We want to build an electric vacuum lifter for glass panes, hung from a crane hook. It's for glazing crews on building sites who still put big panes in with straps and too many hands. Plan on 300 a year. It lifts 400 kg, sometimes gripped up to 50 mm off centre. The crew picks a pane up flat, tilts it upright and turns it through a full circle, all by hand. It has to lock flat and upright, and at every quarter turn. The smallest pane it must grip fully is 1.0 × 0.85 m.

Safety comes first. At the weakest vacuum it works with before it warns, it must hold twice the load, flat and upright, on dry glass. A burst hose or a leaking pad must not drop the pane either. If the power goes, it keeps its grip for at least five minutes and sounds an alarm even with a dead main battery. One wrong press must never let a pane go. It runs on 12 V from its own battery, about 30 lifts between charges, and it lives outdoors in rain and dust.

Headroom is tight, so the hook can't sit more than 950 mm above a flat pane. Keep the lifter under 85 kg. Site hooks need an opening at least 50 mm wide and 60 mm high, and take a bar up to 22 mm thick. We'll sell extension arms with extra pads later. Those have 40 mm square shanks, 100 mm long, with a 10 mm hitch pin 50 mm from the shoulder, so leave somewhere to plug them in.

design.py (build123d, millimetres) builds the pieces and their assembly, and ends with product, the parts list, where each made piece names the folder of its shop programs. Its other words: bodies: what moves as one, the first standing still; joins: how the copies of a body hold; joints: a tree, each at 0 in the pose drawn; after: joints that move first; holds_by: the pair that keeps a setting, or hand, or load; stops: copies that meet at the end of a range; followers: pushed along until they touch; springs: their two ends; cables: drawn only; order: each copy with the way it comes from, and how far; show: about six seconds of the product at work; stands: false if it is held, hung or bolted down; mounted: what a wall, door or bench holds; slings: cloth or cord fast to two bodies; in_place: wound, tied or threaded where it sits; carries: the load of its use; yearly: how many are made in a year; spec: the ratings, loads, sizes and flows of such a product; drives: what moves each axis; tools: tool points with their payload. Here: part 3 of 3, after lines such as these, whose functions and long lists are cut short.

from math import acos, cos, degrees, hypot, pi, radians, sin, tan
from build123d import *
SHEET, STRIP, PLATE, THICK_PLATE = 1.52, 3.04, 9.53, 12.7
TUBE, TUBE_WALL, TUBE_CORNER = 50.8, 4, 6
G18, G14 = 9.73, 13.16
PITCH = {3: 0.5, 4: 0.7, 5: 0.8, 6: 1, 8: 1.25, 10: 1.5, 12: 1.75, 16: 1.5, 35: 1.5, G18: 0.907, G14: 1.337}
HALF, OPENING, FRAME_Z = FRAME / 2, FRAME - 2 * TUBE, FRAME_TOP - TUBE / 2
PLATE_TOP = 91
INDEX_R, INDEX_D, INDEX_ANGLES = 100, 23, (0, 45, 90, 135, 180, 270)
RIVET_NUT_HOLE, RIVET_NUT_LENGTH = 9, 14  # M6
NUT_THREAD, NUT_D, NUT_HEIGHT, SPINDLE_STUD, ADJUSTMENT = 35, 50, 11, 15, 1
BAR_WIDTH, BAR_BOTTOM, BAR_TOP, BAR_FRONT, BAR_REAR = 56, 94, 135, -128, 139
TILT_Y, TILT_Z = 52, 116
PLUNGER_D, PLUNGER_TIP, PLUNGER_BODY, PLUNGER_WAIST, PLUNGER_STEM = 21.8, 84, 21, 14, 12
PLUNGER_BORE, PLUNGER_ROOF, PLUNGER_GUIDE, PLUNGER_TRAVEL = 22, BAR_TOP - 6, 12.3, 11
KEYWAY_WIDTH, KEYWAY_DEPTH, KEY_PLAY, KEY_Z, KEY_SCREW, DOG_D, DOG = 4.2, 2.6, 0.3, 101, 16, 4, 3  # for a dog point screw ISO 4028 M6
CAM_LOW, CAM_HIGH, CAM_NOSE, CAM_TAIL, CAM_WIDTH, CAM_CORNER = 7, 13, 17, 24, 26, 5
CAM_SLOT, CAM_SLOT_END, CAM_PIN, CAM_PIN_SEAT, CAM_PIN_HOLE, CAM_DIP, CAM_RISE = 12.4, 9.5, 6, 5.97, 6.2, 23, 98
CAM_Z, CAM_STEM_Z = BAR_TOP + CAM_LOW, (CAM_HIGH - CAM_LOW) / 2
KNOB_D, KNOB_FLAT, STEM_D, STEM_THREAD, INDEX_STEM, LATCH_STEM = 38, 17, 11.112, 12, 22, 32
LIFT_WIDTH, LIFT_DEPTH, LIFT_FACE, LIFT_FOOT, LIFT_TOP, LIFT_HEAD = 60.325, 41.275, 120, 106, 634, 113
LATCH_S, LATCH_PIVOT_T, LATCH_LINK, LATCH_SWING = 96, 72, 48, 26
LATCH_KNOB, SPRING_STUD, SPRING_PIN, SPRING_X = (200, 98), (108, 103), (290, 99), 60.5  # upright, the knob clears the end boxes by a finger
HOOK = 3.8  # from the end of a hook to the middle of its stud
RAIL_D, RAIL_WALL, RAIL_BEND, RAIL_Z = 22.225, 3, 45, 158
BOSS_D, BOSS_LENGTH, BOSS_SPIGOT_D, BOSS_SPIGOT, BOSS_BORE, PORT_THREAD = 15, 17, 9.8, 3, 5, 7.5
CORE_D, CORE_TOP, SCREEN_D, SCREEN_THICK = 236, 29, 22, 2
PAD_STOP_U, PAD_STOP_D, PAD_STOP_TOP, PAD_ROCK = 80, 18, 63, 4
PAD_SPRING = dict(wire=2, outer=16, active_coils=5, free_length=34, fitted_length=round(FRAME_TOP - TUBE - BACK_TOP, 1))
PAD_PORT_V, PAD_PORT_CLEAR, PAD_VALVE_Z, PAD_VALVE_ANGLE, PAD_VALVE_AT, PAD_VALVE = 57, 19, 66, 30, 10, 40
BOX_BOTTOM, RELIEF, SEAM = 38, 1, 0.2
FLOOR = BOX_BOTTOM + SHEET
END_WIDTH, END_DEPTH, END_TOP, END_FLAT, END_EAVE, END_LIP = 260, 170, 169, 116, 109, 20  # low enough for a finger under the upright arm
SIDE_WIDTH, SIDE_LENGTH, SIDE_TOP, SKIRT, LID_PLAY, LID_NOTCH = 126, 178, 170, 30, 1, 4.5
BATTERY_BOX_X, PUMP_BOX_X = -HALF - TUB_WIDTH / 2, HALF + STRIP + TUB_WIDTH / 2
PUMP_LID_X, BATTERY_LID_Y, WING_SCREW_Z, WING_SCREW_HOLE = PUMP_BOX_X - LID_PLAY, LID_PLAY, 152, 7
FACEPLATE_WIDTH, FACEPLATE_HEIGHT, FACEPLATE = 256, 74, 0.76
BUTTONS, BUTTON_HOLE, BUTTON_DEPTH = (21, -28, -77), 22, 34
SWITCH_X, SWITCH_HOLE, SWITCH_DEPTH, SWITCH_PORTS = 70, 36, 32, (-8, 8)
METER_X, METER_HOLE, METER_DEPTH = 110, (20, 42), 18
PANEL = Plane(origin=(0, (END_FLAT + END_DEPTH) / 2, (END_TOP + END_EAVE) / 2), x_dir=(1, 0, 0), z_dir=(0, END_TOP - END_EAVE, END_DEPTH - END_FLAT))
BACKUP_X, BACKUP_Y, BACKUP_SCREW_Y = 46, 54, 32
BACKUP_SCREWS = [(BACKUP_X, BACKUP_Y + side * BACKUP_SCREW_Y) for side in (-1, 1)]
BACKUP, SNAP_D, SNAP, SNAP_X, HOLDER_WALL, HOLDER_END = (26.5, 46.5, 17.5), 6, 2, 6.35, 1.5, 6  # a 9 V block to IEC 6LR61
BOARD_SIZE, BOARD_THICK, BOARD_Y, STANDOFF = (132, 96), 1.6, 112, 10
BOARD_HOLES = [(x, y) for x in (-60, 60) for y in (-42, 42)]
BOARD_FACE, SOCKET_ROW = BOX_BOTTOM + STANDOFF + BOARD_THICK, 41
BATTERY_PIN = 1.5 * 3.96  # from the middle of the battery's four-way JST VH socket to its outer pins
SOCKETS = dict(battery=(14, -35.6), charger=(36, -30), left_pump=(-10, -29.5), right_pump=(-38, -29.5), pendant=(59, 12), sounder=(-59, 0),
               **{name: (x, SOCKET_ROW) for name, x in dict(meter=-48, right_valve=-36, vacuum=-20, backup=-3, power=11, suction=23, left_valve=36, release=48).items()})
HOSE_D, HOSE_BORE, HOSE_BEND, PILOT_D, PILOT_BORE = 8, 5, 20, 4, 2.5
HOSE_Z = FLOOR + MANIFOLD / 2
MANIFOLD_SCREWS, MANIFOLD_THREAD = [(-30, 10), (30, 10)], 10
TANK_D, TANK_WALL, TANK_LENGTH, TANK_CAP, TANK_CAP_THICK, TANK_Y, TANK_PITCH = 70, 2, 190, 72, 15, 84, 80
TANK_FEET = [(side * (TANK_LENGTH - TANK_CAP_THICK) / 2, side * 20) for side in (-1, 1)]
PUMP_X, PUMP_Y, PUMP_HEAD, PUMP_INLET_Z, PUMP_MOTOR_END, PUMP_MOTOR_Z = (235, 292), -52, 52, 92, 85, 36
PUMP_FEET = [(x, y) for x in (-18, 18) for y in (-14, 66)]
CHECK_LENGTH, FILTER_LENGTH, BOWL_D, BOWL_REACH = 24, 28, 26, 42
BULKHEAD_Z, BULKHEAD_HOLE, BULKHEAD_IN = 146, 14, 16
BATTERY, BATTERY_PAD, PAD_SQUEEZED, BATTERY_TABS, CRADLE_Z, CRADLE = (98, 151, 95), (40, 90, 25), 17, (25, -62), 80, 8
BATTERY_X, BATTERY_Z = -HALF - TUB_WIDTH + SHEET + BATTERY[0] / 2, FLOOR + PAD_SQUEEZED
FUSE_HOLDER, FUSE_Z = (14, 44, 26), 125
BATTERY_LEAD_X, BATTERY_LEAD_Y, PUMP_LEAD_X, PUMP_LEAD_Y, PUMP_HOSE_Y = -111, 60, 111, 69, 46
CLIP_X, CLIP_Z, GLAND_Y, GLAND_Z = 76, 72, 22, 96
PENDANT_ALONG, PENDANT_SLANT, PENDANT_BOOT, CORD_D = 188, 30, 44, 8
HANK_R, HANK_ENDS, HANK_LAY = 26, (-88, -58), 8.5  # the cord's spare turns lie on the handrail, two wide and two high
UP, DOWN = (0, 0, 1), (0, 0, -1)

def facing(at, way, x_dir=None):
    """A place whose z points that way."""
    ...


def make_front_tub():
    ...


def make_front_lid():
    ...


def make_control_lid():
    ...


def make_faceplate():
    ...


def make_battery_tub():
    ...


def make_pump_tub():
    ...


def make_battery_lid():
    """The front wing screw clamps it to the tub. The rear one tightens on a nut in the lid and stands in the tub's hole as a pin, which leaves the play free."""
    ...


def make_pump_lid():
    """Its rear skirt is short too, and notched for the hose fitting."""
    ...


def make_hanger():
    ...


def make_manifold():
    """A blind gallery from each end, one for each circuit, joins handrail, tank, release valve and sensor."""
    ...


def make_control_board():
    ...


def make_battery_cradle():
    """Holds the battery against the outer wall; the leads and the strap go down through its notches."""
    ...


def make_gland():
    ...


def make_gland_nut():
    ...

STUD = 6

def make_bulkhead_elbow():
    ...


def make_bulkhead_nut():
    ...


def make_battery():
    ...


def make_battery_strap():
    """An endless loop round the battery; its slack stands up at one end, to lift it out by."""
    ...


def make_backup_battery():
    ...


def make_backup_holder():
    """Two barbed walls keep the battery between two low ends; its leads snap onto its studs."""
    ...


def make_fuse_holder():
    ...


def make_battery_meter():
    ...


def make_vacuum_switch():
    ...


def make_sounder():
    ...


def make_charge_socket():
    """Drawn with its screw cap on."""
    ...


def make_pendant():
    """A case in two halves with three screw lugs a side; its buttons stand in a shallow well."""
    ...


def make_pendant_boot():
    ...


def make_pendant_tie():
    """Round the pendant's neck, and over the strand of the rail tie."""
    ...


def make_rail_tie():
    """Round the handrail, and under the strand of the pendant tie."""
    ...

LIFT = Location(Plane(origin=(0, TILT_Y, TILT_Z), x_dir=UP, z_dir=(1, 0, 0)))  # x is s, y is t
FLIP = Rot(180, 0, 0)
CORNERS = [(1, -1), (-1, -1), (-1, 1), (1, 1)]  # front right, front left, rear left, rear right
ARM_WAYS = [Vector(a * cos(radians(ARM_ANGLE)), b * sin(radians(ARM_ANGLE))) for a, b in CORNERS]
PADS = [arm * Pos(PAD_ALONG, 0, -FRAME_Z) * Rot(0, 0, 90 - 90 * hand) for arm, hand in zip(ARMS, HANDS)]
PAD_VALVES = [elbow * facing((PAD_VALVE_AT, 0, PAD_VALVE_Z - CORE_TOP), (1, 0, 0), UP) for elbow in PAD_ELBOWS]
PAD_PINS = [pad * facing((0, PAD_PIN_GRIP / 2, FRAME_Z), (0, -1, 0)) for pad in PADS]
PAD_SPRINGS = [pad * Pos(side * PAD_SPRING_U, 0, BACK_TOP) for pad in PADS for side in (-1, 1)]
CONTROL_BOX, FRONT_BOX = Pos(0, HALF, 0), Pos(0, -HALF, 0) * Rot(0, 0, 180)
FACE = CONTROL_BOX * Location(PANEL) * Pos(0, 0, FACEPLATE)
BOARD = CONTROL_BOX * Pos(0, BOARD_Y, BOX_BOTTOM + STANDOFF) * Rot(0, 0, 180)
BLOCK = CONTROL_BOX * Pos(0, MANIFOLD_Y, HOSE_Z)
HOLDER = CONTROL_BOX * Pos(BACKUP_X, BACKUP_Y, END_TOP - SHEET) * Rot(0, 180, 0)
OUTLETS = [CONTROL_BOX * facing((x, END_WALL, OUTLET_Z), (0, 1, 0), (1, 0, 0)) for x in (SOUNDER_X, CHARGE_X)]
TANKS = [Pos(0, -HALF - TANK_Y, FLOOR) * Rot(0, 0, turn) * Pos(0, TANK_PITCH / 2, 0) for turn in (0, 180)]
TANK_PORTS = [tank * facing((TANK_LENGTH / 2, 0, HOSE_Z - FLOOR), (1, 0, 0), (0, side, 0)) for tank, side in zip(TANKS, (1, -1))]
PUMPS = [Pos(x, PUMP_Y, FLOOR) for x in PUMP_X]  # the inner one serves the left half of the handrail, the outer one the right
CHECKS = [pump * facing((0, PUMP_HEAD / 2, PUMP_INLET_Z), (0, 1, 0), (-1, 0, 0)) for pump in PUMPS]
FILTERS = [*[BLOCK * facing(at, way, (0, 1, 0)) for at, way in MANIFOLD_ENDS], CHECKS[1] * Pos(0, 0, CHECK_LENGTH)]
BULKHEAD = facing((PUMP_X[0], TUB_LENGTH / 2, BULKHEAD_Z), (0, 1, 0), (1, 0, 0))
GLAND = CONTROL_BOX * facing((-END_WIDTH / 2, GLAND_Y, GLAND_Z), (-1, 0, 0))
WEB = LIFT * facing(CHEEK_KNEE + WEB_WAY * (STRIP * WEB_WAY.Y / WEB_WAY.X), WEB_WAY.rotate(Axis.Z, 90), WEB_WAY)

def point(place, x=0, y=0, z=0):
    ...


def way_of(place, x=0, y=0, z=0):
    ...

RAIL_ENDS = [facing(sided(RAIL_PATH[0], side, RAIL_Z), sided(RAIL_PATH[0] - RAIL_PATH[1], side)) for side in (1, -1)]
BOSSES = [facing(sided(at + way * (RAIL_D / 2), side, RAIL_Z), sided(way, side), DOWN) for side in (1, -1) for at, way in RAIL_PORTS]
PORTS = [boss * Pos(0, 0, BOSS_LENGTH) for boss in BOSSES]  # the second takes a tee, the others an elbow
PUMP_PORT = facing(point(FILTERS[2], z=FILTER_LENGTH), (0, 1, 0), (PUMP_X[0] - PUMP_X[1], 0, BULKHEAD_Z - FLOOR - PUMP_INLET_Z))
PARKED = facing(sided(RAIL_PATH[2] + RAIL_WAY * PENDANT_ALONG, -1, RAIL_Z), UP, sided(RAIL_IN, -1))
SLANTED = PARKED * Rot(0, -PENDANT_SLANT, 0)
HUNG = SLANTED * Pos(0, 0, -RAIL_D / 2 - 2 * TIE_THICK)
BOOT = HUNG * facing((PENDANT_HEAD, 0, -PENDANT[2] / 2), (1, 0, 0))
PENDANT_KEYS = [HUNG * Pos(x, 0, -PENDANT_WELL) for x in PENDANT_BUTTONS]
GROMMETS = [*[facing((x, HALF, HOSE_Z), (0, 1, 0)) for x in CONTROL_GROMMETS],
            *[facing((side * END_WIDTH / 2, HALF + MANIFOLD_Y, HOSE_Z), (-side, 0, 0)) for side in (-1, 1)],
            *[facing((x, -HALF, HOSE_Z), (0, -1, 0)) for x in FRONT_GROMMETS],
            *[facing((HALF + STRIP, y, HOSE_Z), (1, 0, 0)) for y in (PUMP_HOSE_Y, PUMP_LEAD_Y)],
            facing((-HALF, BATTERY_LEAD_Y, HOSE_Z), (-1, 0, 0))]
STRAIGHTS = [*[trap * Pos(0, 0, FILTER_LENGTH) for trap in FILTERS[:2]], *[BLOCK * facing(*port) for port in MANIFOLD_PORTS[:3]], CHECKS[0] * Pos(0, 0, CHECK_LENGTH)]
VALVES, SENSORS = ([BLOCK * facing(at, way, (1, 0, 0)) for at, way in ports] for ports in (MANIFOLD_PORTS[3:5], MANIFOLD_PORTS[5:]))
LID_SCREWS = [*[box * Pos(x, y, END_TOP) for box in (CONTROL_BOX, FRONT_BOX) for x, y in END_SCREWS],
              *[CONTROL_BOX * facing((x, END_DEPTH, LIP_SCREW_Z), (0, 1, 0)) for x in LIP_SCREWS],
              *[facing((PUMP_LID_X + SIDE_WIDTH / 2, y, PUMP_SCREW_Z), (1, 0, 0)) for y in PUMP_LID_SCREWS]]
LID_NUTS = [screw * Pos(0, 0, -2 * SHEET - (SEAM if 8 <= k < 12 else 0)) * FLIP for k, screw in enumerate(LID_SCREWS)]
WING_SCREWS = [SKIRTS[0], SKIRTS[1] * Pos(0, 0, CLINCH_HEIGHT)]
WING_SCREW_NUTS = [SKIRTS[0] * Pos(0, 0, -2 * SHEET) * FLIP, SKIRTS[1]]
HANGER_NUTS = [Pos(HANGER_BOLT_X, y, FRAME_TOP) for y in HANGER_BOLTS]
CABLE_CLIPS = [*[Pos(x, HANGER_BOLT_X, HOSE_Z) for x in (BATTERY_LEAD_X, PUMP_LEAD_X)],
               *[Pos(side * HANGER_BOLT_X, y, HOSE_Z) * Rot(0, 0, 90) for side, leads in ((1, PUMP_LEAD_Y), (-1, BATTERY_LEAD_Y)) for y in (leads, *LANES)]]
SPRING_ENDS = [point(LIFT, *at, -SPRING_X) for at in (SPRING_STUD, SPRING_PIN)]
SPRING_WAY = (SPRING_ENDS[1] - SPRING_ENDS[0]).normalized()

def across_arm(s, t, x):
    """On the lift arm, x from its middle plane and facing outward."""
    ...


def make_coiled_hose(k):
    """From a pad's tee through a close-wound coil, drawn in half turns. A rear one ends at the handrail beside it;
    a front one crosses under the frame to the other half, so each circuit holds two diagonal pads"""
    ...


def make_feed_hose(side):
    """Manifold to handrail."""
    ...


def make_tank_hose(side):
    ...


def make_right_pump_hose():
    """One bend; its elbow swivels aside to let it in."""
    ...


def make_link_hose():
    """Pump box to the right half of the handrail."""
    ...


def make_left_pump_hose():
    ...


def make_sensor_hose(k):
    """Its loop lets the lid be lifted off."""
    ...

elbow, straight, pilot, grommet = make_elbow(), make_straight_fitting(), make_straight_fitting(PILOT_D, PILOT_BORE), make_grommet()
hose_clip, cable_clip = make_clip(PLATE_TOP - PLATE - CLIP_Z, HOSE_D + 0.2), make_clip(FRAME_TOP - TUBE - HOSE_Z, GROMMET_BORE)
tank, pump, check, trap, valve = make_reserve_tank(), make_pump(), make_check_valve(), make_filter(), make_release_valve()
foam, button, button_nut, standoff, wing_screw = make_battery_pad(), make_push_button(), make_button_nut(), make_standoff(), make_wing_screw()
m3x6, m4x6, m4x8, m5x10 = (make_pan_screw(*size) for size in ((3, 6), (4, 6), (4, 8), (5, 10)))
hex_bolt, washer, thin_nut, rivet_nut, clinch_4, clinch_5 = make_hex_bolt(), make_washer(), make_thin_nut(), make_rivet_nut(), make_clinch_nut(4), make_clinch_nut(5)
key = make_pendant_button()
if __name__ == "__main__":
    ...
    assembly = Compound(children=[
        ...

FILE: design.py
        CONTROL_BOX * make_control_lid(),  # Control lid-1
        FRONT_BOX * make_front_tub(),  # Front tub-1
        FRONT_BOX * make_front_lid(),  # Front lid-1
        Pos(BATTERY_BOX_X, 0, 0) * make_battery_tub(),  # Battery tub-1
        Pos(BATTERY_BOX_X, BATTERY_LID_Y, 0) * make_battery_lid(),  # Battery lid-1
        Pos(PUMP_BOX_X, 0, 0) * make_pump_tub(),  # Pump tub-1
        Pos(PUMP_LID_X, 0, 0) * make_pump_lid(),  # Pump lid-1
        make_hanger(),  # Hanger-1
        *[place * Pos(0, 0, STRIP) * hex_bolt for place in HANGER_NUTS],  # Hanger bolt
        *[place * rivet_nut for place in (*HANGER_NUTS, across_arm(*SPRING_PIN, -LIFT_WIDTH / 2))],  # Rivet nut
        *[place * m4x6 for place in LID_SCREWS],  # Lid screw
        *[place * clinch_4 for place in LID_NUTS],  # Lid nut
        *[place * wing_screw for place in WING_SCREWS],  # Wing screw
        *[place * clinch_5 for place in WING_SCREW_NUTS],  # Battery lid nut
        *[place * grommet for place in GROMMETS],  # Grommet
        GLAND * make_gland(),  # Cable gland-1
        GLAND * Pos(0, 0, -SHEET) * FLIP * make_gland_nut(),  # Gland nut-1
        FACE * Pos(0, 0, -FACEPLATE) * make_faceplate(),  # Faceplate-1
        *[FACE * Pos(x, 0, 0) * button for x in BUTTONS[:1]],  # Power button
        *[FACE * Pos(x, 0, 0) * button for x in BUTTONS[1:]],  # Push button
        OUTLETS[0] * make_sounder(),  # Sounder-1
        OUTLETS[1] * make_charge_socket(),  # Charge socket-1
        *[place * Pos(0, 0, -SHEET) * FLIP * button_nut for place in (*[FACE * Pos(x, 0, -FACEPLATE) for x in BUTTONS], *OUTLETS)],  # Button nut
        HOLDER * make_backup_holder(),  # Backup holder-1
        HOLDER * Pos(0, 0, HOLDER_WALL) * make_backup_battery(),  # Backup battery-1
        *[CONTROL_BOX * Pos(x, y, END_TOP) * m3x6 for x, y in BACKUP_SCREWS],  # Holder screw
        FACE * Pos(SWITCH_X, 0, 0) * make_vacuum_switch(),  # Vacuum switch-1
        FACE * Pos(METER_X, 0, 0) * make_battery_meter(),  # Battery meter-1
        BOARD * make_control_board(),  # Control board-1
        *[BOARD * Pos(x, y, -STANDOFF) * standoff for x, y in BOARD_HOLES],  # Standoff
        *[BOARD * Pos(x, y, BOARD_THICK) * m3x6 for x, y in BOARD_HOLES],  # Board screw
        BLOCK * make_manifold(),  # Manifold-1
        *[BLOCK * Pos(x, y, BOX_BOTTOM - HOSE_Z) * FLIP * m5x10 for x, y in MANIFOLD_SCREWS],  # Manifold screw
        *[place * straight for place in STRAIGHTS],  # Straight fitting
        *[place * pilot for place in SENSORS],  # Sensor fitting
        *[place * valve for place in VALVES],  # Release valve
        *[place * tank for place in TANKS],  # Reserve tank
        *[place * Pos(x, y, -SHEET) * FLIP * m5x10 for place in TANKS for x, y in TANK_FEET],  # Tank screw
        *[place * elbow for place in (PORTS[0], *PORTS[2:], *TANK_PORTS, PUMP_PORT)],  # Elbow
        *[place * pump for place in PUMPS],  # Vacuum pump
        *[place * Pos(x, y, -SHEET) * FLIP * m4x8 for place in PUMPS for x, y in PUMP_FEET],  # Pump screw
        *[place * check for place in CHECKS],  # Check valve
        *[place * trap for place in FILTERS],  # Air filter
        BULKHEAD * make_bulkhead_elbow(),  # Bulkhead elbow-1
        BULKHEAD * Pos(0, 0, -SHEET) * FLIP * make_bulkhead_nut(),  # Bulkhead nut-1
        Pos(BATTERY_X, 0, BATTERY_Z) * make_battery(),  # Battery-1
        Pos(BATTERY_X, 0, BATTERY_Z) * make_battery_strap(),  # Battery strap-1
        *[Pos(BATTERY_X, 0, z) * foam for z in (FLOOR, SIDE_TOP - SHEET - BATTERY_PAD[2])],  # Battery pad
        Pos(BATTERY_BOX_X, 0, CRADLE_Z) * make_battery_cradle(),  # Battery cradle-1
        Pos(-HALF - SHEET - FUSE_HOLDER[0] / 2, 0, FUSE_Z) * make_fuse_holder(),  # Fuse holder-1
        HUNG * make_pendant(),  # Pendant-1
        BOOT * make_pendant_boot(),  # Pendant boot-1
        PENDANT_KEYS[0] * key,  # Pendant suction button-1
        PENDANT_KEYS[1] * key,  # Pendant stop button-1
        *[place * key for place in PENDANT_KEYS[2:]],  # Pendant release button
        HUNG * facing((0, 0, 0), (1, 0, 0), (0, 1, 0)) * make_pendant_tie(),  # Pendant tie-1
        SLANTED * Rot(90, 0, 0) * make_rail_tie(),  # Rail tie-1
        *[Pos(side * CLIP_X, 0, CLIP_Z) * hose_clip for side in (1, -1)],  # Hose clip
        *[place * cable_clip for place in CABLE_CLIPS],  # Cable clip
        make_coiled_hose(0),  # Front right pad hose-1
        make_coiled_hose(1),  # Front left pad hose-1
        make_coiled_hose(2),  # Rear left pad hose-1
        make_coiled_hose(3),  # Rear right pad hose-1
        make_feed_hose(1),  # Right feed hose-1
        make_feed_hose(-1),  # Left feed hose-1
        make_tank_hose(1),  # Right tank hose-1
        make_tank_hose(-1),  # Left tank hose-1
        make_right_pump_hose(),  # Right pump hose-1
        make_left_pump_hose(),  # Left pump hose-1
        make_link_hose(),  # Link hose-1
        make_sensor_hose(0),  # Left sensor hose-1
        make_sensor_hose(1),  # Right sensor hose-1
    ])


# ---------------------------------------------------------------- the product
YELLOW, ZINC, BLACK = "#f7a800 paint", "zinc steel", "blackened steel"
S235, S355, DC01, C45, ALLOY = "mild steel S235", "structural steel S355", "steel DC01", "steel C45", "alloy steel 42CrMo4"
PAYLOAD_KG = 400


def named(piece, *numbers):
    return [f"{piece}-{n}" for n in numbers]


def every(piece, count):
    return named(piece, *range(1, count + 1))


def made(name, material, finish, **more):
    return {name: {"folder": name.lower().replace(" ", "_"), "material": material, "finish": finish, **more}}

def unit(what, material, finish, grams, *threads, **more):
    return {"bought": what, "material": material, "finish": finish, "grams": grams, **({"threads": list(threads)} if threads else {}), **more}


def thread(male, d, start, end, pitch=None):
    start, end = ([0, 0, at] if isinstance(at, (int, float)) else list(at) for at in (start, end))
    return {"male": male, "d": d, "pitch": pitch or PITCH[d], "from": start, "to": end}


def soft_hose(what="polyurethane hose 8 x 5", d=HOSE_D):
    return {"bought": what, "material": "TPU", "finish": "clear", "tube": d}


def pad_parts(k):
    return [*[f"{p}-{k}" for p in ("Pad rubber", "Pad core", "Pad backing", "Pad screen", "Pad elbow", "Slide valve", "Valve sleeve", "Tee", "Blanking plug",
                                   "Pad pin", "Pad nut")], *pad_screws(k)]


def pad_screws(k):
    return named("Pad screw", *range(6 * k - 5, 6 * k + 1))


def put(copies, way=None, travel=60):
    copies = [copies] if isinstance(copies, str) else copies
    return {"put": copies, **({"from": [round(v, 5) for v in way], "travel": travel} if way else {})}


def led(copy, *moves):
    """Its way in several moves, from its place outward."""
    return {"put": [copy], "path": [list(move) for move in moves]}


def put_each(copies, places, travel=40, way=1):
    """Each comes in along the z of its own place."""
    return [put(copy, way_of(place, z=way), travel) for copy, place in zip(copies, places)]


def laid(*copies):
    """Hoses are led through their grommets and pushed into their fittings"""
    return [{"put": [copy], "in_place": "threaded"} for copy in copies]


def group(name, steps, way, travel):
    return [{"group": name, "steps": steps}, put("@" + name, way, travel)]


def flange_nuts(*numbers):
    return [led(f"Lid nut-{k}", way_of(LID_NUTS[k - 1], z=10), (-point(LID_NUTS[k - 1]).X / 4, 0, 0), (0, 0, 60)) for k in numbers]


def under_flange(copies, places):
    """Each comes down beside an end box's top flange, and is screwed in from under it."""
    return [led(copy, way_of(place, z=8), (0, 0, 80), way_of(place, z=-40), (0, 0, 80)) for copy, place in zip(copies, places)]


def pad_steps(k):
    pad, valve, pin = PADS[k - 1], PAD_VALVES[k - 1], PAD_PINS[k - 1]
    along = way_of(valve, z=1)
    return [put(named("Spring seat screw", 2 * k - 1, 2 * k), DOWN, 20),
            *group(f"pad {k}", [put(f"Pad core-{k}"), put(f"Pad rubber-{k}", DOWN), put(f"Pad screen-{k}", DOWN, 20), put(f"Pad backing-{k}", UP, 30),
                                put(pad_screws(k), UP, 40), put(f"Pad elbow-{k}", UP, 40), put([f"Slide valve-{k}", f"Valve sleeve-{k}"], along, 30),
                                put(f"Tee-{k}", along, 30), put(f"Blanking plug-{k}", UP, 30), put(named("Pad spring", 2 * k - 1, 2 * k), UP, 80)], DOWN, 120),
            put(f"Pad pin-{k}", way_of(pin, z=-1), 100), put(f"Pad nut-{k}", way_of(pin, z=1), 25)]


def lead(d, colour, *corners):
    """A wire on the frame, led round these corners at a little over three diameters' radius."""
    corners, bend = [Vector(c) for c in corners], 3.2 * d
    ways = [(b - a).normalized() for a, b in zip(corners, corners[1:])]
    spots = [(corners[0], ways[0])]
    for corner, before, after in zip(corners[1:], ways, ways[1:]):
        half = radians(before.get_angle(after)) / 2
        spots += [(corner - before * bend * tan(half), before), (corner + (after - before).normalized() * bend * (1 / cos(half) - 1), (before + after).normalized()),
                  (corner + after * bend * tan(half), after)]
    return {"d": d, "finish": f"{colour} rubber", "through": [["frame", list(at), list(way)] for at, way in (*spots, (corners[-1], ways[-1]))]}


def to_socket(name, height, aside=0):
    """The last two corners of a lead that comes down into a socket of the board."""
    x, y = SOCKETS[name]
    return point(BOARD, x, y + aside, BOARD_THICK + height - BOARD_FACE), point(BOARD, x, y + aside, BOARD_THICK)


def from_panel(x, depth, socket, top, y=0):
    """With a loop, so that the lid lifts far enough to reach the plug."""
    behind = point(FACE, x, y, -depth - 30)
    return point(FACE, x, y, -depth), behind, (x, behind.Y, top), *to_socket(socket, top)


def pendant_cord():
    """From the pendant's boot through a hank on the handrail and a loop round the rail's corner to the gland, and on to the board."""
    low, high, wide = (RAIL_D + CORD_D) / 2, (RAIL_D + CORD_D) / 2 + HANK_LAY, HANK_R + HANK_LAY
    ends = [(wide, low), (wide, low), (HANK_R, low), (HANK_R, low), (HANK_R, high), (HANK_R, high), (wide, high), (wide, high)]
    hank = [(r * cos(radians(angle)), HANK_ENDS[k % 2] - r * sin(radians(angle)), up) for k, (r, up) in enumerate(ends[1:]) for angle in range(180 * k, 180 * k + 181, 45)]
    start = [(99, -8, 14), (107, -28, 15), (99, -48, 13), (79, -56, 8), (50, -63, 8)]
    loop = [(-36, -50, 22), (-35, -16, 8), (-38, 20, 0), (-46, 58, -2), (-38, 94, -14), (-6, 112, -26), (30, 100, -34), (54, 68, -42), (68, 34, -52), (80, 2, -59), (101, -19, -62)]
    spots = [point(BOOT), point(BOOT, z=PENDANT_BOOT), *[point(PARKED, *at) for at in (*start, *hank, *loop)]]
    rounding = lambda a, b, c: ((b - a).normalized() * (c - b).length + (c - b).normalized() * (b - a).length).normalized()
    ways = [*[way_of(BOOT, z=1)] * 2, *[rounding(*three) for three in zip(spots[1:], spots[2:], spots[3:] + [point(GLAND, z=27)])]]
    inside = lead(CORD_D, "black", point(GLAND, z=27), point(GLAND, z=-30), *to_socket("pendant", GLAND_Z))
    return {**inside, "through": [["frame", list(p), list(w)] for p, w in zip(spots, ways)] + inside["through"]}


GAP_X, LOOM_Y, LOOM_Z, LOOP_Z = -HALF - 13, HALF + 18, 82, 140
TABS = [Vector(BATTERY_X + side * BATTERY_TABS[0], BATTERY_TABS[1] + 9.5, BATTERY_Z + BATTERY[2] + 5.6) for side in (1, -1)]
FUSE_ENDS = [Vector(-HALF - SHEET - FUSE_HOLDER[0] / 2, side * FUSE_HOLDER[1] / 2, FUSE_Z) for side in (-1, 1)]
MOTOR_ENDS = [point(pump, x, PUMP_MOTOR_END, PUMP_MOTOR_Z + 14) for pump, x in zip(PUMPS, (13, 0))]
SNAPS = [point(HOLDER, side * SNAP_X, -BACKUP[1] / 2 - SNAP, HOLDER_WALL + BACKUP[2] / 2) for side in (-1, 1)]


def along_wall(x, z, socket, aside=0):
    """In through a grommet of the control box, over the feed hose, and round the board to a socket."""
    above, end = to_socket(socket, z, aside)
    return (x, LOOM_Y, HOSE_Z), (x, LOOM_Y, z), (x, above.Y, z), above, end


def from_outlet(place, socket, top):
    behind = point(place, z=-BUTTON_DEPTH - 16)
    return point(place, z=-BUTTON_DEPTH), behind, (behind.X, behind.Y, top), *to_socket(socket, top)


def from_backup(snap, reach, aside):
    above, end = to_socket("backup", snap.Z)
    return snap, snap - Y * reach, (above.X + aside, snap.Y - reach, snap.Z), above + X * aside, end + X * aside


def battery_run(aside):
    """Plus (aside < 0) ends on the socket's first pin. Minus crosses under it, passes behind the charger's plug and ends on the last pin."""
    y, x, z = BATTERY_LEAD_Y + aside, BATTERY_LEAD_X - aside, LOOM_Z - 2 - aside
    *way, above, end = along_wall(x, z, "battery", -BATTERY_PIN if aside < 0 else -aside)
    last = (above, end) if aside < 0 else (above - X * 18, *to_socket("battery", z, BATTERY_PIN))
    return (GAP_X, y, HOSE_Z), (x, y, HOSE_Z), *way, *last


def pump_run(aside, socket):
    y, x = PUMP_LEAD_Y - aside, PUMP_LEAD_X - aside
    return (x, y, HOSE_Z), *along_wall(x, LOOM_Z + 4 - 2 * aside, socket)


ARM_PARTS = ["Lift tube-1", "Lift head-1", *every("Tube cap", 2), "Bail-1", *every("Cheek", 2), "Arm web-1", "Tilt pin-1", *every("Tilt washer", 2), *every("Tilt screw", 2),
             *every("Latch bush", 2), "Rivet nut-4", "Spring pin-1", "Spring nut-1", "Latch spring-1"]
LATCH_PARTS = [*every("Latch rod", 2), "Latch lever-1", "Latch link-1", *every("Latch nut", 4), "Latch stem-1", "Ball knob-2", "Spring stud-1", "Spring nut-2"]
SWIVEL_PARTS = ["Swivel bar-1", "Spindle-1", "Spindle cap-1", *every("Spindle screw", 2), *every("Bearing cone", 2), "Spindle nut-1",
                "Catch-1", *every("Catch screw", 2), "Keeper pin-1", *every("Tilt bush", 2), "Index spring-1", "Key screw-1"]
CAM_PARTS = ["Index cam-1", "Cam pin-1", "Index stem-1", "Ball knob-1"]
PAD_ARMS = ["Pad arm B-1", "Pad arm A-1", "Pad arm B-2", "Pad arm A-2"]
COILS = [f"{corner} pad hose-1" for corner in ("Front right", "Front left", "Rear left", "Rear right")]
PORT_FITTINGS = ["Elbow-1", "Tee-5", *named("Elbow", 2, 3, 4, 5)]
PENDANT_PARTS = ["Pendant-1", "Pendant boot-1", "Pendant suction button-1", "Pendant stop button-1", *every("Pendant release button", 2)]
BUTTON_COPIES = ["Power button-1", *every("Push button", 2)]
HOSE_ENDS = {**{coil: (f"Tee-{k}", PORT_FITTINGS[n]) for k, (coil, n) in enumerate(zip(COILS, (3, 0, 4, 1)), 1)},
             "Right feed hose-1": ("Straight fitting-2", "Elbow-2"), "Left feed hose-1": ("Straight fitting-1", "Elbow-5"),
             "Right tank hose-1": ("Straight fitting-4", "Elbow-6"), "Left tank hose-1": ("Straight fitting-3", "Elbow-7"),
             "Right pump hose-1": ("Elbow-8", "Bulkhead elbow-1"), "Link hose-1": ("Bulkhead elbow-1", "Tee-5"), "Left pump hose-1": ("Straight fitting-6", "Straight fitting-5"),
             "Left sensor hose-1": ("Sensor fitting-1", "Vacuum switch-1"), "Right sensor hose-1": ("Sensor fitting-2", "Vacuum switch-1")}
GROMMET_WALLS = ["Control tub-1"] * 7 + ["Front tub-1"] * 2 + ["Pump tub-1"] * 2 + ["Battery tub-1"]
NUT_WALLS = ["Control tub-1"] * 4 + ["Front tub-1"] * 4 + ["Control tub-1"] * 4 + ["Pump tub-1"] * 2
FRAME_PARTS = [copy for piece, count in {
    "End rail": 2, "Side rail": 2, "Pad arm A": 2, "Pad arm B": 2, "End plug": 4, "Centre plate": 1, "Hub": 1, "Handrail half": 2, "Rail post": 4, "Rail plug": 2,
    "Rail bulkhead": 1, "Port boss": 6, "Bearing cup": 2, "Circlip": 2, "Shaft seal": 1, "Hub cap": 1, "Pad spring": 8, "Spring seat screw": 8, "Control tub": 1, "Control lid": 1,
    "Front tub": 1, "Front lid": 1, "Battery tub": 1, "Battery lid": 1, "Pump tub": 1, "Pump lid": 1, "Hanger": 1, "Hanger bolt": 3, "Rivet nut": 3, "Lid screw": 14, "Lid nut": 14,
    "Wing screw": 2, "Battery lid nut": 2, "Grommet": 12, "Cable gland": 1, "Gland nut": 1, "Faceplate": 1, "Power button": 1, "Push button": 2, "Button nut": 5,
    "Vacuum switch": 1, "Battery meter": 1, "Control board": 1, "Standoff": 4, "Board screw": 4, "Manifold": 1, "Manifold screw": 2, "Straight fitting": 6,
    "Sensor fitting": 2, "Release valve": 2, "Reserve tank": 2, "Tank screw": 4, "Sounder": 1, "Charge socket": 1, "Backup holder": 1, "Backup battery": 1, "Holder screw": 2, "Elbow": 8,
    "Vacuum pump": 2, "Pump screw": 8, "Check valve": 2, "Air filter": 3, "Bulkhead elbow": 1, "Bulkhead nut": 1, "Battery": 1, "Battery pad": 2, "Battery cradle": 1,
    "Fuse holder": 1, "Battery strap": 1, "Pendant tie": 1, "Rail tie": 1, "Hose clip": 2, "Cable clip": 8}.items() for copy in every(piece, count)] + ["Tee-5", *PENDANT_PARTS, *HOSE_ENDS]
STUD_THREAD = thread(True, G18, 0, -STUD)
X, Y = Vector(1, 0, 0), Vector(0, 1, 0)

product = {
    "name": "Vacuum glass lifter, 400 kg",
    "yearly": 300,
    "pieces": {
        **{k: v for name in ("End rail", "Side rail", "Rail post", "Rail plug", "Rail bulkhead", "Port boss",
                             "Lift tube", "Lift head", "Tube cap", "Hanger") for k, v in made(name, S235, YELLOW).items()},
        **{k: v for name in ("Pad arm A", "Pad arm B", "Centre plate", "Hub", "Cheek", "Arm web", "Bail", "Handrail half") for k, v in made(name, S355, YELLOW).items()},
        **{k: v for name in ("Control tub", "Control lid", "Front tub", "Front lid", "Battery tub", "Battery lid", "Pump tub", "Pump lid") for k, v in made(name, DC01, YELLOW).items()},
        **made("Spindle", ALLOY, BLACK), **made("Spindle cap", C45, ZINC),
        **made("Swivel bar", C45, ZINC), **made("Catch", ALLOY, ZINC), **made("Plunger", ALLOY, ZINC),
        **made("Index cam", C45, ZINC, threads=[thread(False, 8, (CAM_TAIL, 0, CAM_STEM_Z), (CAM_SLOT_END, 0, CAM_STEM_Z))]),
        **made("Index stem", ALLOY, ZINC, threads=[thread(True, 8, 0, -STEM_THREAD), thread(True, 8, INDEX_STEM, INDEX_STEM + STEM_THREAD)]),
        **made("Latch stem", ALLOY, ZINC, threads=[thread(True, 8, 0, -STEM_THREAD), thread(True, 8, LATCH_STEM, LATCH_STEM + STEM_THREAD)]),
        **made("Latch lever", S355, ZINC, threads=[thread(False, 8, (*LATCH_KNOB, THICK_PLATE), (*LATCH_KNOB, 0))]), **made("Latch link", ALLOY, ZINC),
        **made("Tilt pin", ALLOY, ZINC), **made("Latch rod", ALLOY, ZINC), **made("Pad pin", C45, ZINC),
        **made("Tilt bush", "phosphor bronze", "bronze"), **made("Latch bush", "phosphor bronze", "bronze"),
        **made("Index spring", "spring steel", BLACK), **made("Latch spring", "spring steel", BLACK), **made("Pad spring", "spring steel", BLACK),
        **made("Pad rubber", "rubber NBR", "#8b95a1 rubber"), **made("Pad core", "aluminium 6061-T6", "aluminium"), **made("Pad backing", "aluminium A356", "aluminium"),
        **made("Faceplate", "stainless steel 304", "stainless steel"), **made("Manifold", "aluminium 6061-T6", "aluminium"), **made("Control board", "FR4", "green"),
        **made("Battery pad", "foam", "black foam"), **made("Battery cradle", "rubber EPDM", "black rubber"),
        # Screws and knob stems without a lock nut go in with thread locker, and the fittings with thread sealant; those of the lids stay dry
        **{name: {"bought": size, "finish": BLACK} for name, size in (("Spindle screw", "ISO4762 M10x30"), ("Catch screw", "ISO4762 M8x40"), ("Tilt screw", "ISO4762 M12x20"),
           ("Pad screw", "ISO4762 M10x25"), ("Spring stud", "ISO4762 M6x25"), ("Spring pin", "ISO4762 M6x50"), ("Spring seat screw", "ISO4762 M6x8"))},
        **{name: {"bought": size, "finish": ZINC} for name, size in (("Tilt washer", "ISO7089 M12"), ("Latch nut", "ISO7040 M10"),
           ("Spring nut", "ISO4035 M6"), ("Pad nut", "ISO7040 M10"), ("Hanger bolt", "ISO4017 M6x16"), ("Lid screw", "ISO7045 M4x6"),
           ("Lid nut", "CLINCH M4"), ("Battery lid nut", "CLINCH M5"), ("Standoff", "STANDOFF M3x10"), ("Board screw", "ISO7045 M3x6"), ("Manifold screw", "ISO7045 M5x10"),
           ("Tank screw", "ISO7045 M5x10"), ("Holder screw", "ISO7045 M3x6"), ("Pump screw", "ISO7045 M4x8"))},
        "Cam pin": unit("hardened dowel pin ISO 8734 6 m6 x 26", "bearing steel 100Cr6", "steel", 6),
        "Keeper pin": unit("hardened dowel pin ISO 8734 12 m6 x 55", "bearing steel 100Cr6", "steel", 49),
        "Rivet nut": unit("knurled blind rivet nut M6, flush head", "steel", ZINC, 3, thread(False, 6, -TUBE_WALL, -RIVET_NUT_LENGTH)),
        "Cable gland": {"bought": "GLAND M16", "finish": "black plastic"},
        "Gland nut": unit("gland lock nut M16 x 1.5", "PA6", "black plastic", 2, thread(False, 16, 0, 5)),
        "Wing screw": unit("wing screw DIN 316 M5 x 8", "steel", ZINC, 6, thread(True, 5, 0, -8)),
        "Ball knob": unit("ball knob 38 mm, M8", "bakelite", "#d0202a plastic", 38, thread(False, 8, 0, STEM_THREAD + 3)),
        "End plug": unit("ribbed tube insert, 2 inch square", "LDPE", "black plastic", 17),
        "Bearing cup": unit("tapered roller bearing 32008 X", "bearing steel 100Cr6", "steel", 95),
        "Bearing cone": unit("tapered roller bearing 32008 X", "bearing steel 100Cr6", "steel", 180),
        "Circlip": unit("internal circlip DIN 472 68 x 2.5", "spring steel", BLACK, 20, flexible=True),
        "Spindle nut": unit("self-locking slotted nut M35 x 1.5", "steel", ZINC, 75, thread(False, NUT_THREAD, 0, NUT_HEIGHT)),
        "Key screw": unit("dog point set screw ISO 4028 M6 x 16", "steel", BLACK, 2, thread(True, 6, DOG, KEY_SCREW)),
        "Shaft seal": unit("radial shaft seal 50 x 68 x 7", "rubber NBR", "black rubber", 18),  # this and the cap are steel cases under thin rubber
        "Hub cap": unit("bore sealing cap 68 x 7", "rubber NBR", "black rubber", 28),
        "Grommet": unit("push-in membrane grommet 9 x 14 x 1.5", "rubber EPDM", "black rubber", 1),
        "Hose clip": unit("self-adhesive hose clip 8 mm", "PA6", "black plastic", 2),
        "Cable clip": unit("self-adhesive stand-off mount with cable tie", "PA6", "black plastic", 2),  # the tie is drawn open; it is pulled tight on its leads
        "Pad screen": unit("mesh filter disc 22 mm", "stainless steel 304", "stainless steel", 2),
        "Pad elbow": unit("long male elbow G1/4 to G1/8", "brass", "nickel", 45, thread(True, G14, 0, -9),
                          thread(True, G18, (PAD_VALVE_AT, 0, PAD_VALVE_Z - CORE_TOP), (PAD_VALVE_AT + STUD, 0, PAD_VALVE_Z - CORE_TOP))),
        "Slide valve": unit("hand slide valve G1/8", "brass", "nickel", 28, thread(False, G18, 0, PORT_THREAD), thread(False, G18, PAD_VALVE, PAD_VALVE - PORT_THREAD)),
        "Valve sleeve": unit("hand slide valve G1/8", "aluminium", "#b8452a paint", 14),
        "Tee": unit("push-in run tee G1/8, 8 mm", "PBT-GF30", "black plastic", 18, STUD_THREAD),
        "Elbow": unit("push-in elbow G1/8, 8 mm", "PBT-GF30", "black plastic", 14, STUD_THREAD),
        "Straight fitting": unit("push-in fitting G1/8, 8 mm", "brass", "nickel", 13, STUD_THREAD),
        "Sensor fitting": unit("push-in fitting G1/8, 4 mm", "brass", "nickel", 10, STUD_THREAD),
        "Blanking plug": unit("push-in blanking plug 8 mm", "PA6", "black plastic", 1),
        "Bulkhead elbow": unit("push-in bulkhead elbow 8 mm", "brass", "nickel", 35, thread(True, BULKHEAD_HOLE, 0, -BULKHEAD_IN, 1)),
        "Bulkhead nut": unit("bulkhead nut M14 x 1", "brass", "nickel", 3, thread(False, BULKHEAD_HOLE, 0, 4, 1)),
        "Check valve": unit("vacuum check valve G1/8", "brass", "nickel", 24, STUD_THREAD, thread(False, G18, CHECK_LENGTH, CHECK_LENGTH - PORT_THREAD)),
        "Air filter": unit("vacuum filter and water trap G1/8", "PC", "clear", 35, STUD_THREAD, thread(False, G18, FILTER_LENGTH, FILTER_LENGTH - PORT_THREAD)),
        "Reserve tank": unit("air reservoir 0.55 l, G1/8, -1 to 10 bar, anodised", "aluminium", "aluminium", 590,
                             thread(False, G18, (TANK_LENGTH / 2, 0, HOSE_Z - FLOOR), (TANK_LENGTH / 2 - PORT_THREAD, 0, HOSE_Z - FLOOR)),
                             *[thread(False, 5, (x, y, 0), (x, y, 11)) for x, y in TANK_FEET]),
        "Release valve": unit("solenoid valve 2/2, normally closed, G1/8, 12 V 4 W", "brass", "black plastic", 110, STUD_THREAD),
        "Vacuum pump": unit("diaphragm vacuum pump 12 V 42 W, 20 l/min, -85 kPa, on rubber feet", "aluminium", "aluminium", 900,
                            thread(False, G18, (0, PUMP_HEAD / 2, PUMP_INLET_Z), (0, PUMP_HEAD / 2 - PORT_THREAD, PUMP_INLET_Z)), *[thread(False, 4, (x, y, 0), (x, y, 8)) for x, y in PUMP_FEET]),
        "Battery": unit("sealed lead-acid battery 12 V 12 Ah", "ABS", "black plastic", 3600),
        "Fuse holder": unit("in-line fuse holder with 15 A blade fuse", "PA6 V0", "black plastic", 18),
        "Battery strap": unit("endless polyester webbing strap, 25 mm", "fabric", "black fabric", 14),
        "Backup battery": unit("alkaline battery 9 V 6LR61", "steel", "black paint", 46),
        "Backup holder": unit("clip for a 9 V block, with two M3 inserts", "PP", "black plastic", 10,
                              *[thread(False, 3, (0, side * BACKUP_SCREW_Y, 0), (0, side * BACKUP_SCREW_Y, HOLDER_END)) for side in (-1, 1)]),
        "Sounder": unit("flashing panel sounder 22 mm, 6 to 15 V 30 mA, 95 dB at 1 m, IP65", "PC", "#d0202a plastic", 25, thread(True, BUTTON_HOLE, 0, -18, 1)),
        "Charge socket": unit("two-pole panel socket 22 mm, 12 V 5 A, with screw cap, IP67", "PA6 V0", "black plastic", 25, thread(True, BUTTON_HOLE, 0, -18, 1)),
        "Battery meter": unit("panel battery meter 12 V", "ABS", "black plastic", 18),
        "Vacuum switch": unit("two-channel digital vacuum switch 8 to 30 V, with display and panel adapter", "PBT-GF30", "white plastic", 60),
        "Power button": unit("latching push button switch 22 mm, 12 V 5 A", "stainless steel 304", "stainless steel", 30, thread(True, BUTTON_HOLE, 0, -18, 1)),
        "Push button": unit("momentary push button 22 mm, 12 V 5 A", "stainless steel 304", "stainless steel", 30, thread(True, BUTTON_HOLE, 0, -18, 1)),
        "Button nut": unit("panel nut M22 x 1", "brass", "nickel", 4, thread(False, BUTTON_HOLE, 0, 3, 1)),
        **{name: unit("pendant station with four push buttons", *part) for name, part in {
           "Pendant": ("ABS", "#e0481c plastic", 240), "Pendant boot": ("rubber EPDM", "black rubber", 12), "Pendant suction button": ("ABS", "#1c6b45 plastic", 2),
           "Pendant stop button": ("ABS", "#b01820 plastic", 2), "Pendant release button": ("ABS", "white plastic", 2)}.items()},
        "Pendant tie": unit("cable tie 4.8 x 250", "PA6", "black plastic", 2, flexible=True),
        "Rail tie": unit("cable tie 4.8 x 120", "PA6", "black plastic", 1, flexible=True),
        **{coil[:-2]: soft_hose("coiled polyurethane hose 8 x 5") for coil in COILS},
        **{name: soft_hose() for name in ("Right feed hose", "Left feed hose", "Right tank hose", "Left tank hose", "Right pump hose", "Left pump hose", "Link hose")},
        **{name: soft_hose("polyurethane hose 4 x 2.5", PILOT_D) for name in ("Left sensor hose", "Right sensor hose")},
    },
    "bodies": {"lift arm": ARM_PARTS, "latch": LATCH_PARTS, "swivel": SWIVEL_PARTS, "plunger": ["Plunger-1"], "index lever": CAM_PARTS, "frame": FRAME_PARTS,
               **{f"pad {k}": pad_parts(k) for k in range(1, 5)}},
    "joins": [
        # MIG welds; those of the handrail are leak tested
        *[[a, b, "weld"] for a in every("End rail", 2) for b in every("Side rail", 2)],
        *[["Centre plate-1", part, "weld"] for part in (*every("End rail", 2), *every("Side rail", 2), "Hub-1")],
        *[[arm, rail, "weld"] for arm, (a, b) in zip(PAD_ARMS, CORNERS) for rail in (f"End rail-{1 + (b > 0)}", f"Side rail-{1 + (a < 0)}")],
        *[[f"Rail post-{k}", part, "weld"] for k, (arm, (a, b)) in enumerate(zip(PAD_ARMS, CORNERS), 1) for part in (arm, f"Handrail half-{1 + (a < 0)}")],
        *[[f"Handrail half-{k}", part, "weld"] for k in (1, 2) for part in (f"Rail plug-{k}", "Rail bulkhead-1", *named("Port boss", 3 * k - 2, 3 * k - 1, 3 * k))],
        *[["Lift tube-1", part, "weld"] for part in ("Lift head-1", "Tube cap-1", *every("Cheek", 2))], ["Lift head-1", "Tube cap-2", "weld"], ["Lift head-1", "Bail-1", "weld"],
        *[["Arm web-1", cheek, "weld"] for cheek in every("Cheek", 2)],
        ["Control tub-1", "End rail-2", "weld"], ["Front tub-1", "End rail-1", "weld"], ["Battery tub-1", "Side rail-2", "weld"], ["Pump tub-1", "Hanger-1", "weld"],
        *[[f"End plug-{k}", arm, "press"] for k, arm in enumerate(PAD_ARMS, 1)],
        *[[part, "Hub-1", "press"] for part in (*every("Bearing cup", 2), "Shaft seal-1", "Hub cap-1")],
        ["Bearing cone-1", "Spindle-1", "press"], *[[clip, "Hub-1", "snap"] for clip in every("Circlip", 2)],
        *[[f"Tilt bush-{k}", "Swivel bar-1", "press"] for k in (1, 2)], *[[f"Latch bush-{k}", f"Cheek-{k}", "press"] for k in (1, 2)], ["Cam pin-1", "Index cam-1", "press"],
        ["Keeper pin-1", "Swivel bar-1", "press"],
        *[join for k in range(1, 5) for join in ([f"Pad rubber-{k}", f"Pad core-{k}", "overmould"], [f"Pad screen-{k}", f"Pad rubber-{k}", "press"], [f"Blanking plug-{k}", f"Tee-{k}", "press"])],
        *[[f"Lid nut-{k}", wall, "press"] for k, wall in enumerate(NUT_WALLS, 1)], ["Battery lid nut-1", "Battery tub-1", "press"], ["Battery lid nut-2", "Battery lid-1", "press"],
        *[[standoff, "Control tub-1", "press"] for standoff in every("Standoff", 4)],
        *[[f"Rivet nut-{k}", tube, "crimp"] for k, tube in enumerate(["Side rail-1"] * 3 + ["Lift tube-1"], 1)],
        *[[f"Grommet-{k}", wall, "snap"] for k, wall in enumerate(GROMMET_WALLS, 1)],
        ["Vacuum switch-1", "Control lid-1", "snap"], ["Battery meter-1", "Control lid-1", "snap"], ["Backup battery-1", "Backup holder-1", "snap"],
        ["Pendant tie-1", "Pendant-1", "tie"], ["Rail tie-1", "Handrail half-2", "tie"], ["Rail tie-1", "Pendant tie-1", "tie"],
        # self-adhesive backs
        ["Battery pad-1", "Battery tub-1", "glue"], ["Battery pad-2", "Battery lid-1", "glue"], ["Battery cradle-1", "Battery tub-1", "glue"], ["Fuse holder-1", "Battery tub-1", "glue"],
        *[[clip, "Centre plate-1", "glue"] for clip in every("Hose clip", 2)],
        *[[f"Cable clip-{k}", rail, "glue"] for k, rail in enumerate(named("End rail", 2, 2) + named("Side rail", 1, 1, 1, 2, 2, 2), 1)],
        # hoses and blanking plugs are held by the toothed collets of the push-in fittings, and sealed by their O-rings
        *[[hose, fitting, "press"] for hose, ends in HOSE_ENDS.items() for fitting in ends[hose in COILS:]],
    ],
    "joints": [
        {"name": "tilt", "type": "hinge", "on": "lift arm", "moves": "swivel", "at": [0, TILT_Y, TILT_Z], "axis": [1, 0, 0], "range": [0, 90],
         "after": {"tilt latch": LATCH_SWING}, "holds_by": ["Latch link-1", "Keeper pin-1"]},  # at 0; at 90 the same latch holds by Latch rod-2 under the nose of Catch-1
        {"name": "rotation", "type": "hinge", "on": "swivel", "moves": "frame", "at": [0, 0, PLATE_TOP], "axis": [0, 0, 1],
         "after": {"index lever": 90}, "holds_by": ["Plunger-1", "Centre plate-1"]},
        {"name": "tilt latch", "type": "hinge", "on": "lift arm", "moves": "latch", "at": list(point(LIFT, LATCH_S, LATCH_PIVOT_T)), "axis": [1, 0, 0], "range": [0, LATCH_SWING]},
        {"name": "plunger", "type": "slide", "on": "swivel", "moves": "plunger", "at": [0, -INDEX_R, BAR_BOTTOM], "axis": [0, 0, 1], "range": [0, PLUNGER_TRAVEL]},
        {"name": "index lever", "type": "hinge", "on": "plunger", "moves": "index lever", "at": [0, -INDEX_R, CAM_Z], "axis": [0, -1, 0], "range": [-CAM_DIP, CAM_RISE],
         "holds_by": ["Index cam-1", "Swivel bar-1"]},
        *[{"name": f"pad {k} rock", "type": "hinge", "on": "frame", "moves": f"pad {k}", "at": list(point(pad, z=FRAME_Z)), "axis": list(way_of(pad, y=1)),
           "range": [-PAD_ROCK, PAD_ROCK]} for k, pad in enumerate(PADS, 1)],
    ],
    "stops": [*[{"joint": "tilt", "at": at, "between": ["Cheek-1", "Swivel bar-1"]} for at in (0, 90)],
              {"joint": "tilt latch", "at": 0, "between": ["Latch link-1", "Keeper pin-1"]},
              {"joint": "tilt latch", "at": LATCH_SWING, "between": ["Latch rod-2", "Cheek-1"]},
              {"joint": "index lever", "at": -CAM_DIP, "between": ["Index cam-1", "Plunger-1"]},
              {"joint": "plunger", "at": PLUNGER_TRAVEL, "between": ["Plunger-1", "Swivel bar-1"]},
              *[{"joint": f"pad {k} rock", "at": at, "between": [f"Pad backing-{k}", arm]} for k, arm in enumerate(PAD_ARMS, 1) for at in (-PAD_ROCK, PAD_ROCK)]],
    "followers": [{"joint": "plunger", "between": ["Index cam-1", "Swivel bar-1"], "toward": -1}],
    "springs": [{"copy": "Latch spring-1", "from": ["latch", list(SPRING_ENDS[0] - SPRING_WAY * HOOK)], "to": ["lift arm", list(SPRING_ENDS[1] + SPRING_WAY * HOOK)]},
                {"copy": "Index spring-1", "from": ["plunger", [0, -INDEX_R, PLUNGER_TIP + PLUNGER_BODY]], "to": ["swivel", [0, -INDEX_R, PLUNGER_ROOF]]},
                *[{"copy": f"Pad spring-{k + 1}", "from": [f"pad {k // 2 + 1}", list(point(seat))], "to": ["frame", list(point(seat, z=PAD_SPRING["fitted_length"]))]}
                  for k, seat in enumerate(PAD_SPRINGS)]],
    "slings": [[coil, "frame", f"pad {k}"] for k, coil in enumerate(COILS, 1)],  # coiled hoses, in a collet at each end, that flex and never go taut
    # Battery rail, 12 V, 8.5 A at most: battery, 15 A fuse, 1.5 mm2 leads, board J1. A separate 2 A charger feeds it through the charge socket, J2 and a 3 A fuse.
    #   Pumps, 3.5 A each: a 7.5 A fuse and a low-side switch each (Q1, Q2), J3 and J4, two cores of 0.75 mm2 each.
    # Control rail, 12 V, 1 A, behind a 2 A fuse and the power button (J5). Battery meter: J9, two cores.
    #   Release valves, 0.33 A each: J6 and J7, two cores each. Their current runs through a button on the plus side (suction, J10, or the pendant's
    #   first release button), a button on the minus side (release, J11, or the pendant's second) and Q3, so no single fault opens them.
    #   Pendant: J12, seven cores; its stop button pulls down the gates of Q1, Q2 and Q3.
    # Alarm rail, 0.1 A: from the control rail or, the moment that fails, from the 9 V backup battery (BT1, two cores).
    #   Vacuum switch: J8, five cores. Sounder: Q4, J13, two cores. Controller: 5 V from U2.
    # The controller is to run each pump between -70 and -80 kPa, to sound at -65, below 11.5 V and when the supply fails with vacuum on,
    # and to refuse a lift on a weak battery or backup battery; its firmware isn't part of this design
    "cables": [
        lead(2.8, "red", TABS[0], TABS[0] + Y * 12, (GAP_X + 2, -42, TABS[0].Z), (FUSE_ENDS[0].X, -42, FUSE_Z), FUSE_ENDS[0]),
        lead(2.8, "red", FUSE_ENDS[1], (GAP_X, BATTERY_LEAD_Y - 2, FUSE_Z), *battery_run(-2)),
        lead(2.8, "black", TABS[1], (TABS[1].X, BATTERY_LEAD_Y + 2, TABS[1].Z), (GAP_X, BATTERY_LEAD_Y + 2, TABS[1].Z), *battery_run(2)),
        lead(4, "black", *from_outlet(OUTLETS[1], "charger", LOOM_Z + 10)),
        lead(3, "black", *from_outlet(OUTLETS[0], "sounder", LOOM_Z + 4)),
        lead(1.6, "black", *from_backup(SNAPS[0], 14, -1.25)),
        lead(1.6, "red", *from_backup(SNAPS[1], 11, 1.25)),
        *[lead(4, "black", end, (end.X, PUMP_LEAD_Y - aside, end.Z), (end.X, PUMP_LEAD_Y - aside, HOSE_Z), *pump_run(aside, socket))
          for end, aside, socket in zip(MOTOR_ENDS[::-1], (2.1, -2.1), ("right_pump", "left_pump"))],
        *[lead(3, "black", point(valve, 0, 14, 30), *to_socket(socket, point(valve, z=30).Z)) for valve, socket in zip(VALVES, ("left_valve", "right_valve"))],
        *[lead(3, "black", *from_panel(x, BUTTON_DEPTH, socket, LOOP_Z)) for x, socket in zip(BUTTONS, ("power", "suction", "release"))],
        lead(4, "grey", *from_panel(SWITCH_X, SWITCH_DEPTH, "vacuum", LOOP_Z, -10)),
        lead(3, "black", *from_panel(METER_X, METER_DEPTH, "meter", LOOP_Z - 6)),
        pendant_cord(),
    ],
    "order": [
        put("Centre plate-1"), put("Hub-1", DOWN), put(every("Side rail", 2), UP), put("End rail-1", -Y), put("End rail-2", Y),
        *[put(arm, way) for arm, way in zip(PAD_ARMS, ARM_WAYS)], put(every("Rail post", 4), UP),
        *group("handrail", [put("Handrail half-1"), put("Rail bulkhead-1", -X, 20), put("Handrail half-2", -X, 20), *put_each(every("Rail plug", 2), RAIL_ENDS),
                            *put_each(every("Port boss", 6), BOSSES)], UP, 60),
        # Clinch nuts and standoffs go into the flat blanks before these are folded
        *group("control box", [put("Control tub-1"), *flange_nuts(1, 2, 3, 4), *put_each(named("Lid nut", 9, 10, 11, 12), LID_NUTS[8:], 10), put(every("Standoff", 4), DOWN, 20)], DOWN, 160),
        *group("front box", [put("Front tub-1"), *flange_nuts(5, 6, 7, 8)], -Y, 60),
        *group("battery box", [put("Battery tub-1"), put("Battery lid nut-1", Y, 10)], DOWN, 160),
        # What is welded so far is leak tested and coated, with its seats and threads masked
        put(named("Rivet nut", 1, 2, 3), UP, 30),
        *group("pump box", [put("Pump tub-1"), *put_each(named("Lid nut", 13, 14), LID_NUTS[12:], 10), put("Hanger-1", -X)], UP, 160), put(every("Hanger bolt", 3), UP, 30),
        *put_each(every("Grommet", 12), GROMMETS, 10),
        *[put(f"End plug-{k}", way, 30) for k, way in enumerate(ARM_WAYS, 1)],
        put("Circlip-1", UP, 40), put("Circlip-2", DOWN), put("Bearing cup-1", UP), put("Bearing cup-2", DOWN),
        *group("spindle", [put("Spindle-1"), put("Bearing cone-1", DOWN, 80)], UP, 90), put("Shaft seal-1", UP),
        # The nut is tightened until the bearings have no play and drag with 1 N m
        put("Bearing cone-2", DOWN), put("Spindle nut-1", DOWN), put("Hub cap-1", DOWN, 20),
        *group("swivel bar", [put("Swivel bar-1"), put("Tilt bush-1", X), put("Tilt bush-2", -X), put("Keeper pin-1", -X), put("Catch-1", UP), put(every("Catch screw", 2), DOWN),
                              put("Index spring-1", DOWN), put("Plunger-1", DOWN, 80), put("Key screw-1", -Y, 30), put("Index cam-1", UP, 30), put("Cam pin-1", -Y, 40),
                              put("Index stem-1", X, 20), put("Ball knob-1", X, 20)], UP, 70),
        put("Spindle cap-1", UP), put(every("Spindle screw", 2), UP),
        *group("lift arm", [put("Lift tube-1"), put("Lift head-1", Y), put("Tube cap-1", DOWN), put("Tube cap-2", Y), put("Bail-1", UP, 120), put("Cheek-1", X), put("Cheek-2", -X),
                            put("Arm web-1", way_of(WEB, z=-1), 20), put("Latch bush-1", X), put("Latch bush-2", -X), put("Rivet nut-4", -X)], UP, 100),
        led("Tilt pin-1", X * 90, Y * 30, (0, 0, 200)),
        *[led(f"{piece}-{k}", way * 70, Y * 30, (0, 0, 200)) for piece in ("Tilt washer", "Tilt screw") for k, way in ((1, X), (2, -X))],
        *group("latch", [put("Latch lever-1"), put(every("Latch rod", 2), -X), put(named("Latch nut", 1, 2), X), put("Latch stem-1", X), put("Ball knob-2", X)], X, 140),
        led("Latch link-1", X * -40, (0, 0, 150)), put(named("Latch nut", 3, 4), -X),
        put(every("Spring nut", 2), -X), put("Latch spring-1", -X), put(["Spring stud-1", "Spring pin-1"], -X),
        *put_each(PORT_FITTINGS, PORTS, 10),
        put(every("Reserve tank", 2), UP, 150), put(every("Tank screw", 4), DOWN, 20), *under_flange(named("Elbow", 6, 7), TANK_PORTS),
        *group("manifold", [put("Manifold-1"), *put_each(named("Air filter", 1, 2), FILTERS), *put_each(named("Straight fitting", 3, 4, 5), STRAIGHTS[2:]),
                            put(every("Sensor fitting", 2), UP), put(every("Release valve", 2), UP)], UP, 160),
        put(every("Manifold screw", 2), DOWN, 20), *under_flange(named("Straight fitting", 1, 2), STRAIGHTS),
        put(["Sounder-1", "Charge socket-1"], Y, 40), put(named("Button nut", 4, 5), -Y, 40),
        put("Control board-1", UP, 140), put(every("Board screw", 4), UP, 15), put("Cable gland-1", -X, 20), put("Gland nut-1", X, 20),
        *group("pump 1", [put("Vacuum pump-1"), put("Check valve-1", Y), put("Straight fitting-6", Y)], UP, 150),
        *group("pump 2", [put("Vacuum pump-2"), put("Check valve-2", Y), put("Air filter-3", Y), put("Elbow-8", Y)], UP, 150),
        put(every("Pump screw", 8), DOWN, 20), put("Bulkhead elbow-1", Y, 20), put("Bulkhead nut-1", -Y, 18),
        *[step for k in range(1, 5) for step in pad_steps(k)],
        put(every("Hose clip", 2), DOWN, 30), put(every("Cable clip", 8), DOWN, 30), *laid(*[hose for hose in HOSE_ENDS if "sensor" not in hose]),
        put("Battery pad-1", UP, 140), put("Battery cradle-1", UP, 110), put("Fuse holder-1", UP, 70),
        *group("battery", [put("Battery-1"), put("Battery strap-1", X, 70)], UP, 130),
        *group("battery lid", [put("Battery lid-1"), put("Battery lid nut-2", Y, 10), put("Battery pad-2", DOWN, 140)], UP, 140), *put_each(every("Wing screw", 2), WING_SCREWS, 15),

        *group("control lid", [put("Control lid-1"), put("Faceplate-1", PANEL.z_dir), put(BUTTON_COPIES, PANEL.z_dir),
                               put(every("Button nut", 3), -PANEL.z_dir, 40), put(["Vacuum switch-1", "Battery meter-1"], PANEL.z_dir),
                               put("Backup holder-1", DOWN, 20), put(every("Holder screw", 2), UP, 15), put("Backup battery-1", DOWN, 25)], UP, 110),
        *laid("Left sensor hose-1", "Right sensor hose-1"), put("Front lid-1", UP, 90), put("Pump lid-1", UP, 140), *put_each(every("Lid screw", 14), LID_SCREWS, 12),
        put(PENDANT_PARTS, way_of(SLANTED, x=-1), 130), *[{"put": [tie], "in_place": "tied"} for tie in ("Pendant tie-1", "Rail tie-1")],
    ],
    # The operator frees the latch, tilts the pane upright, latches it, turns it half a turn and locks it; then lays it flat and latches it again.
    "show": [{"move": {"tilt latch": LATCH_SWING}, "seconds": 0.4}, {"move": {"tilt": 90}, "seconds": 1.5}, {"move": {"tilt latch": 0}, "seconds": 0.3},
             {"move": {"index lever": 90}, "seconds": 0.4}, {"move": {"rotation": 180}, "seconds": 2}, {"move": {"index lever": 0}, "seconds": 0.4},
             {"move": {"tilt latch": LATCH_SWING}, "seconds": 0.3}, {"move": {"tilt": 0}, "seconds": 1.2}, {"move": {"tilt latch": 0}, "seconds": 0.3}],
    "drives": [],  # the operator tilts and turns it; the pumps are its only motors
    "stands": False,
    "mounted": ["Bail-1"],  # it hangs free on the crane's hook and swings until its load is below it
    "tools": [{"on": "Centre plate-1", "at": [0, 0, 0], "payload_kg": PAYLOAD_KG}],
    "carries": [{"on": every("Pad core", 4), "newtons": round(PAYLOAD_KG * 9.81)}],
    # The flows are 0.8 bar of vacuum, not of pressure
    "spec": {"size": [850, 750, None], "grams": 70000, "volts": 12, "watts": 95,
             "flows": [{"of": "air", "bar": 0.8, "in": list(point(pad, 0, PAD_PORT_V, CORE_TOP - 5)), "out": list(point(pump, 0, PUMP_HEAD / 2 - 12, PUMP_INLET_Z)), "bore": 4}
                       for pad, pump in zip(PADS, PUMPS * 2)]},
}
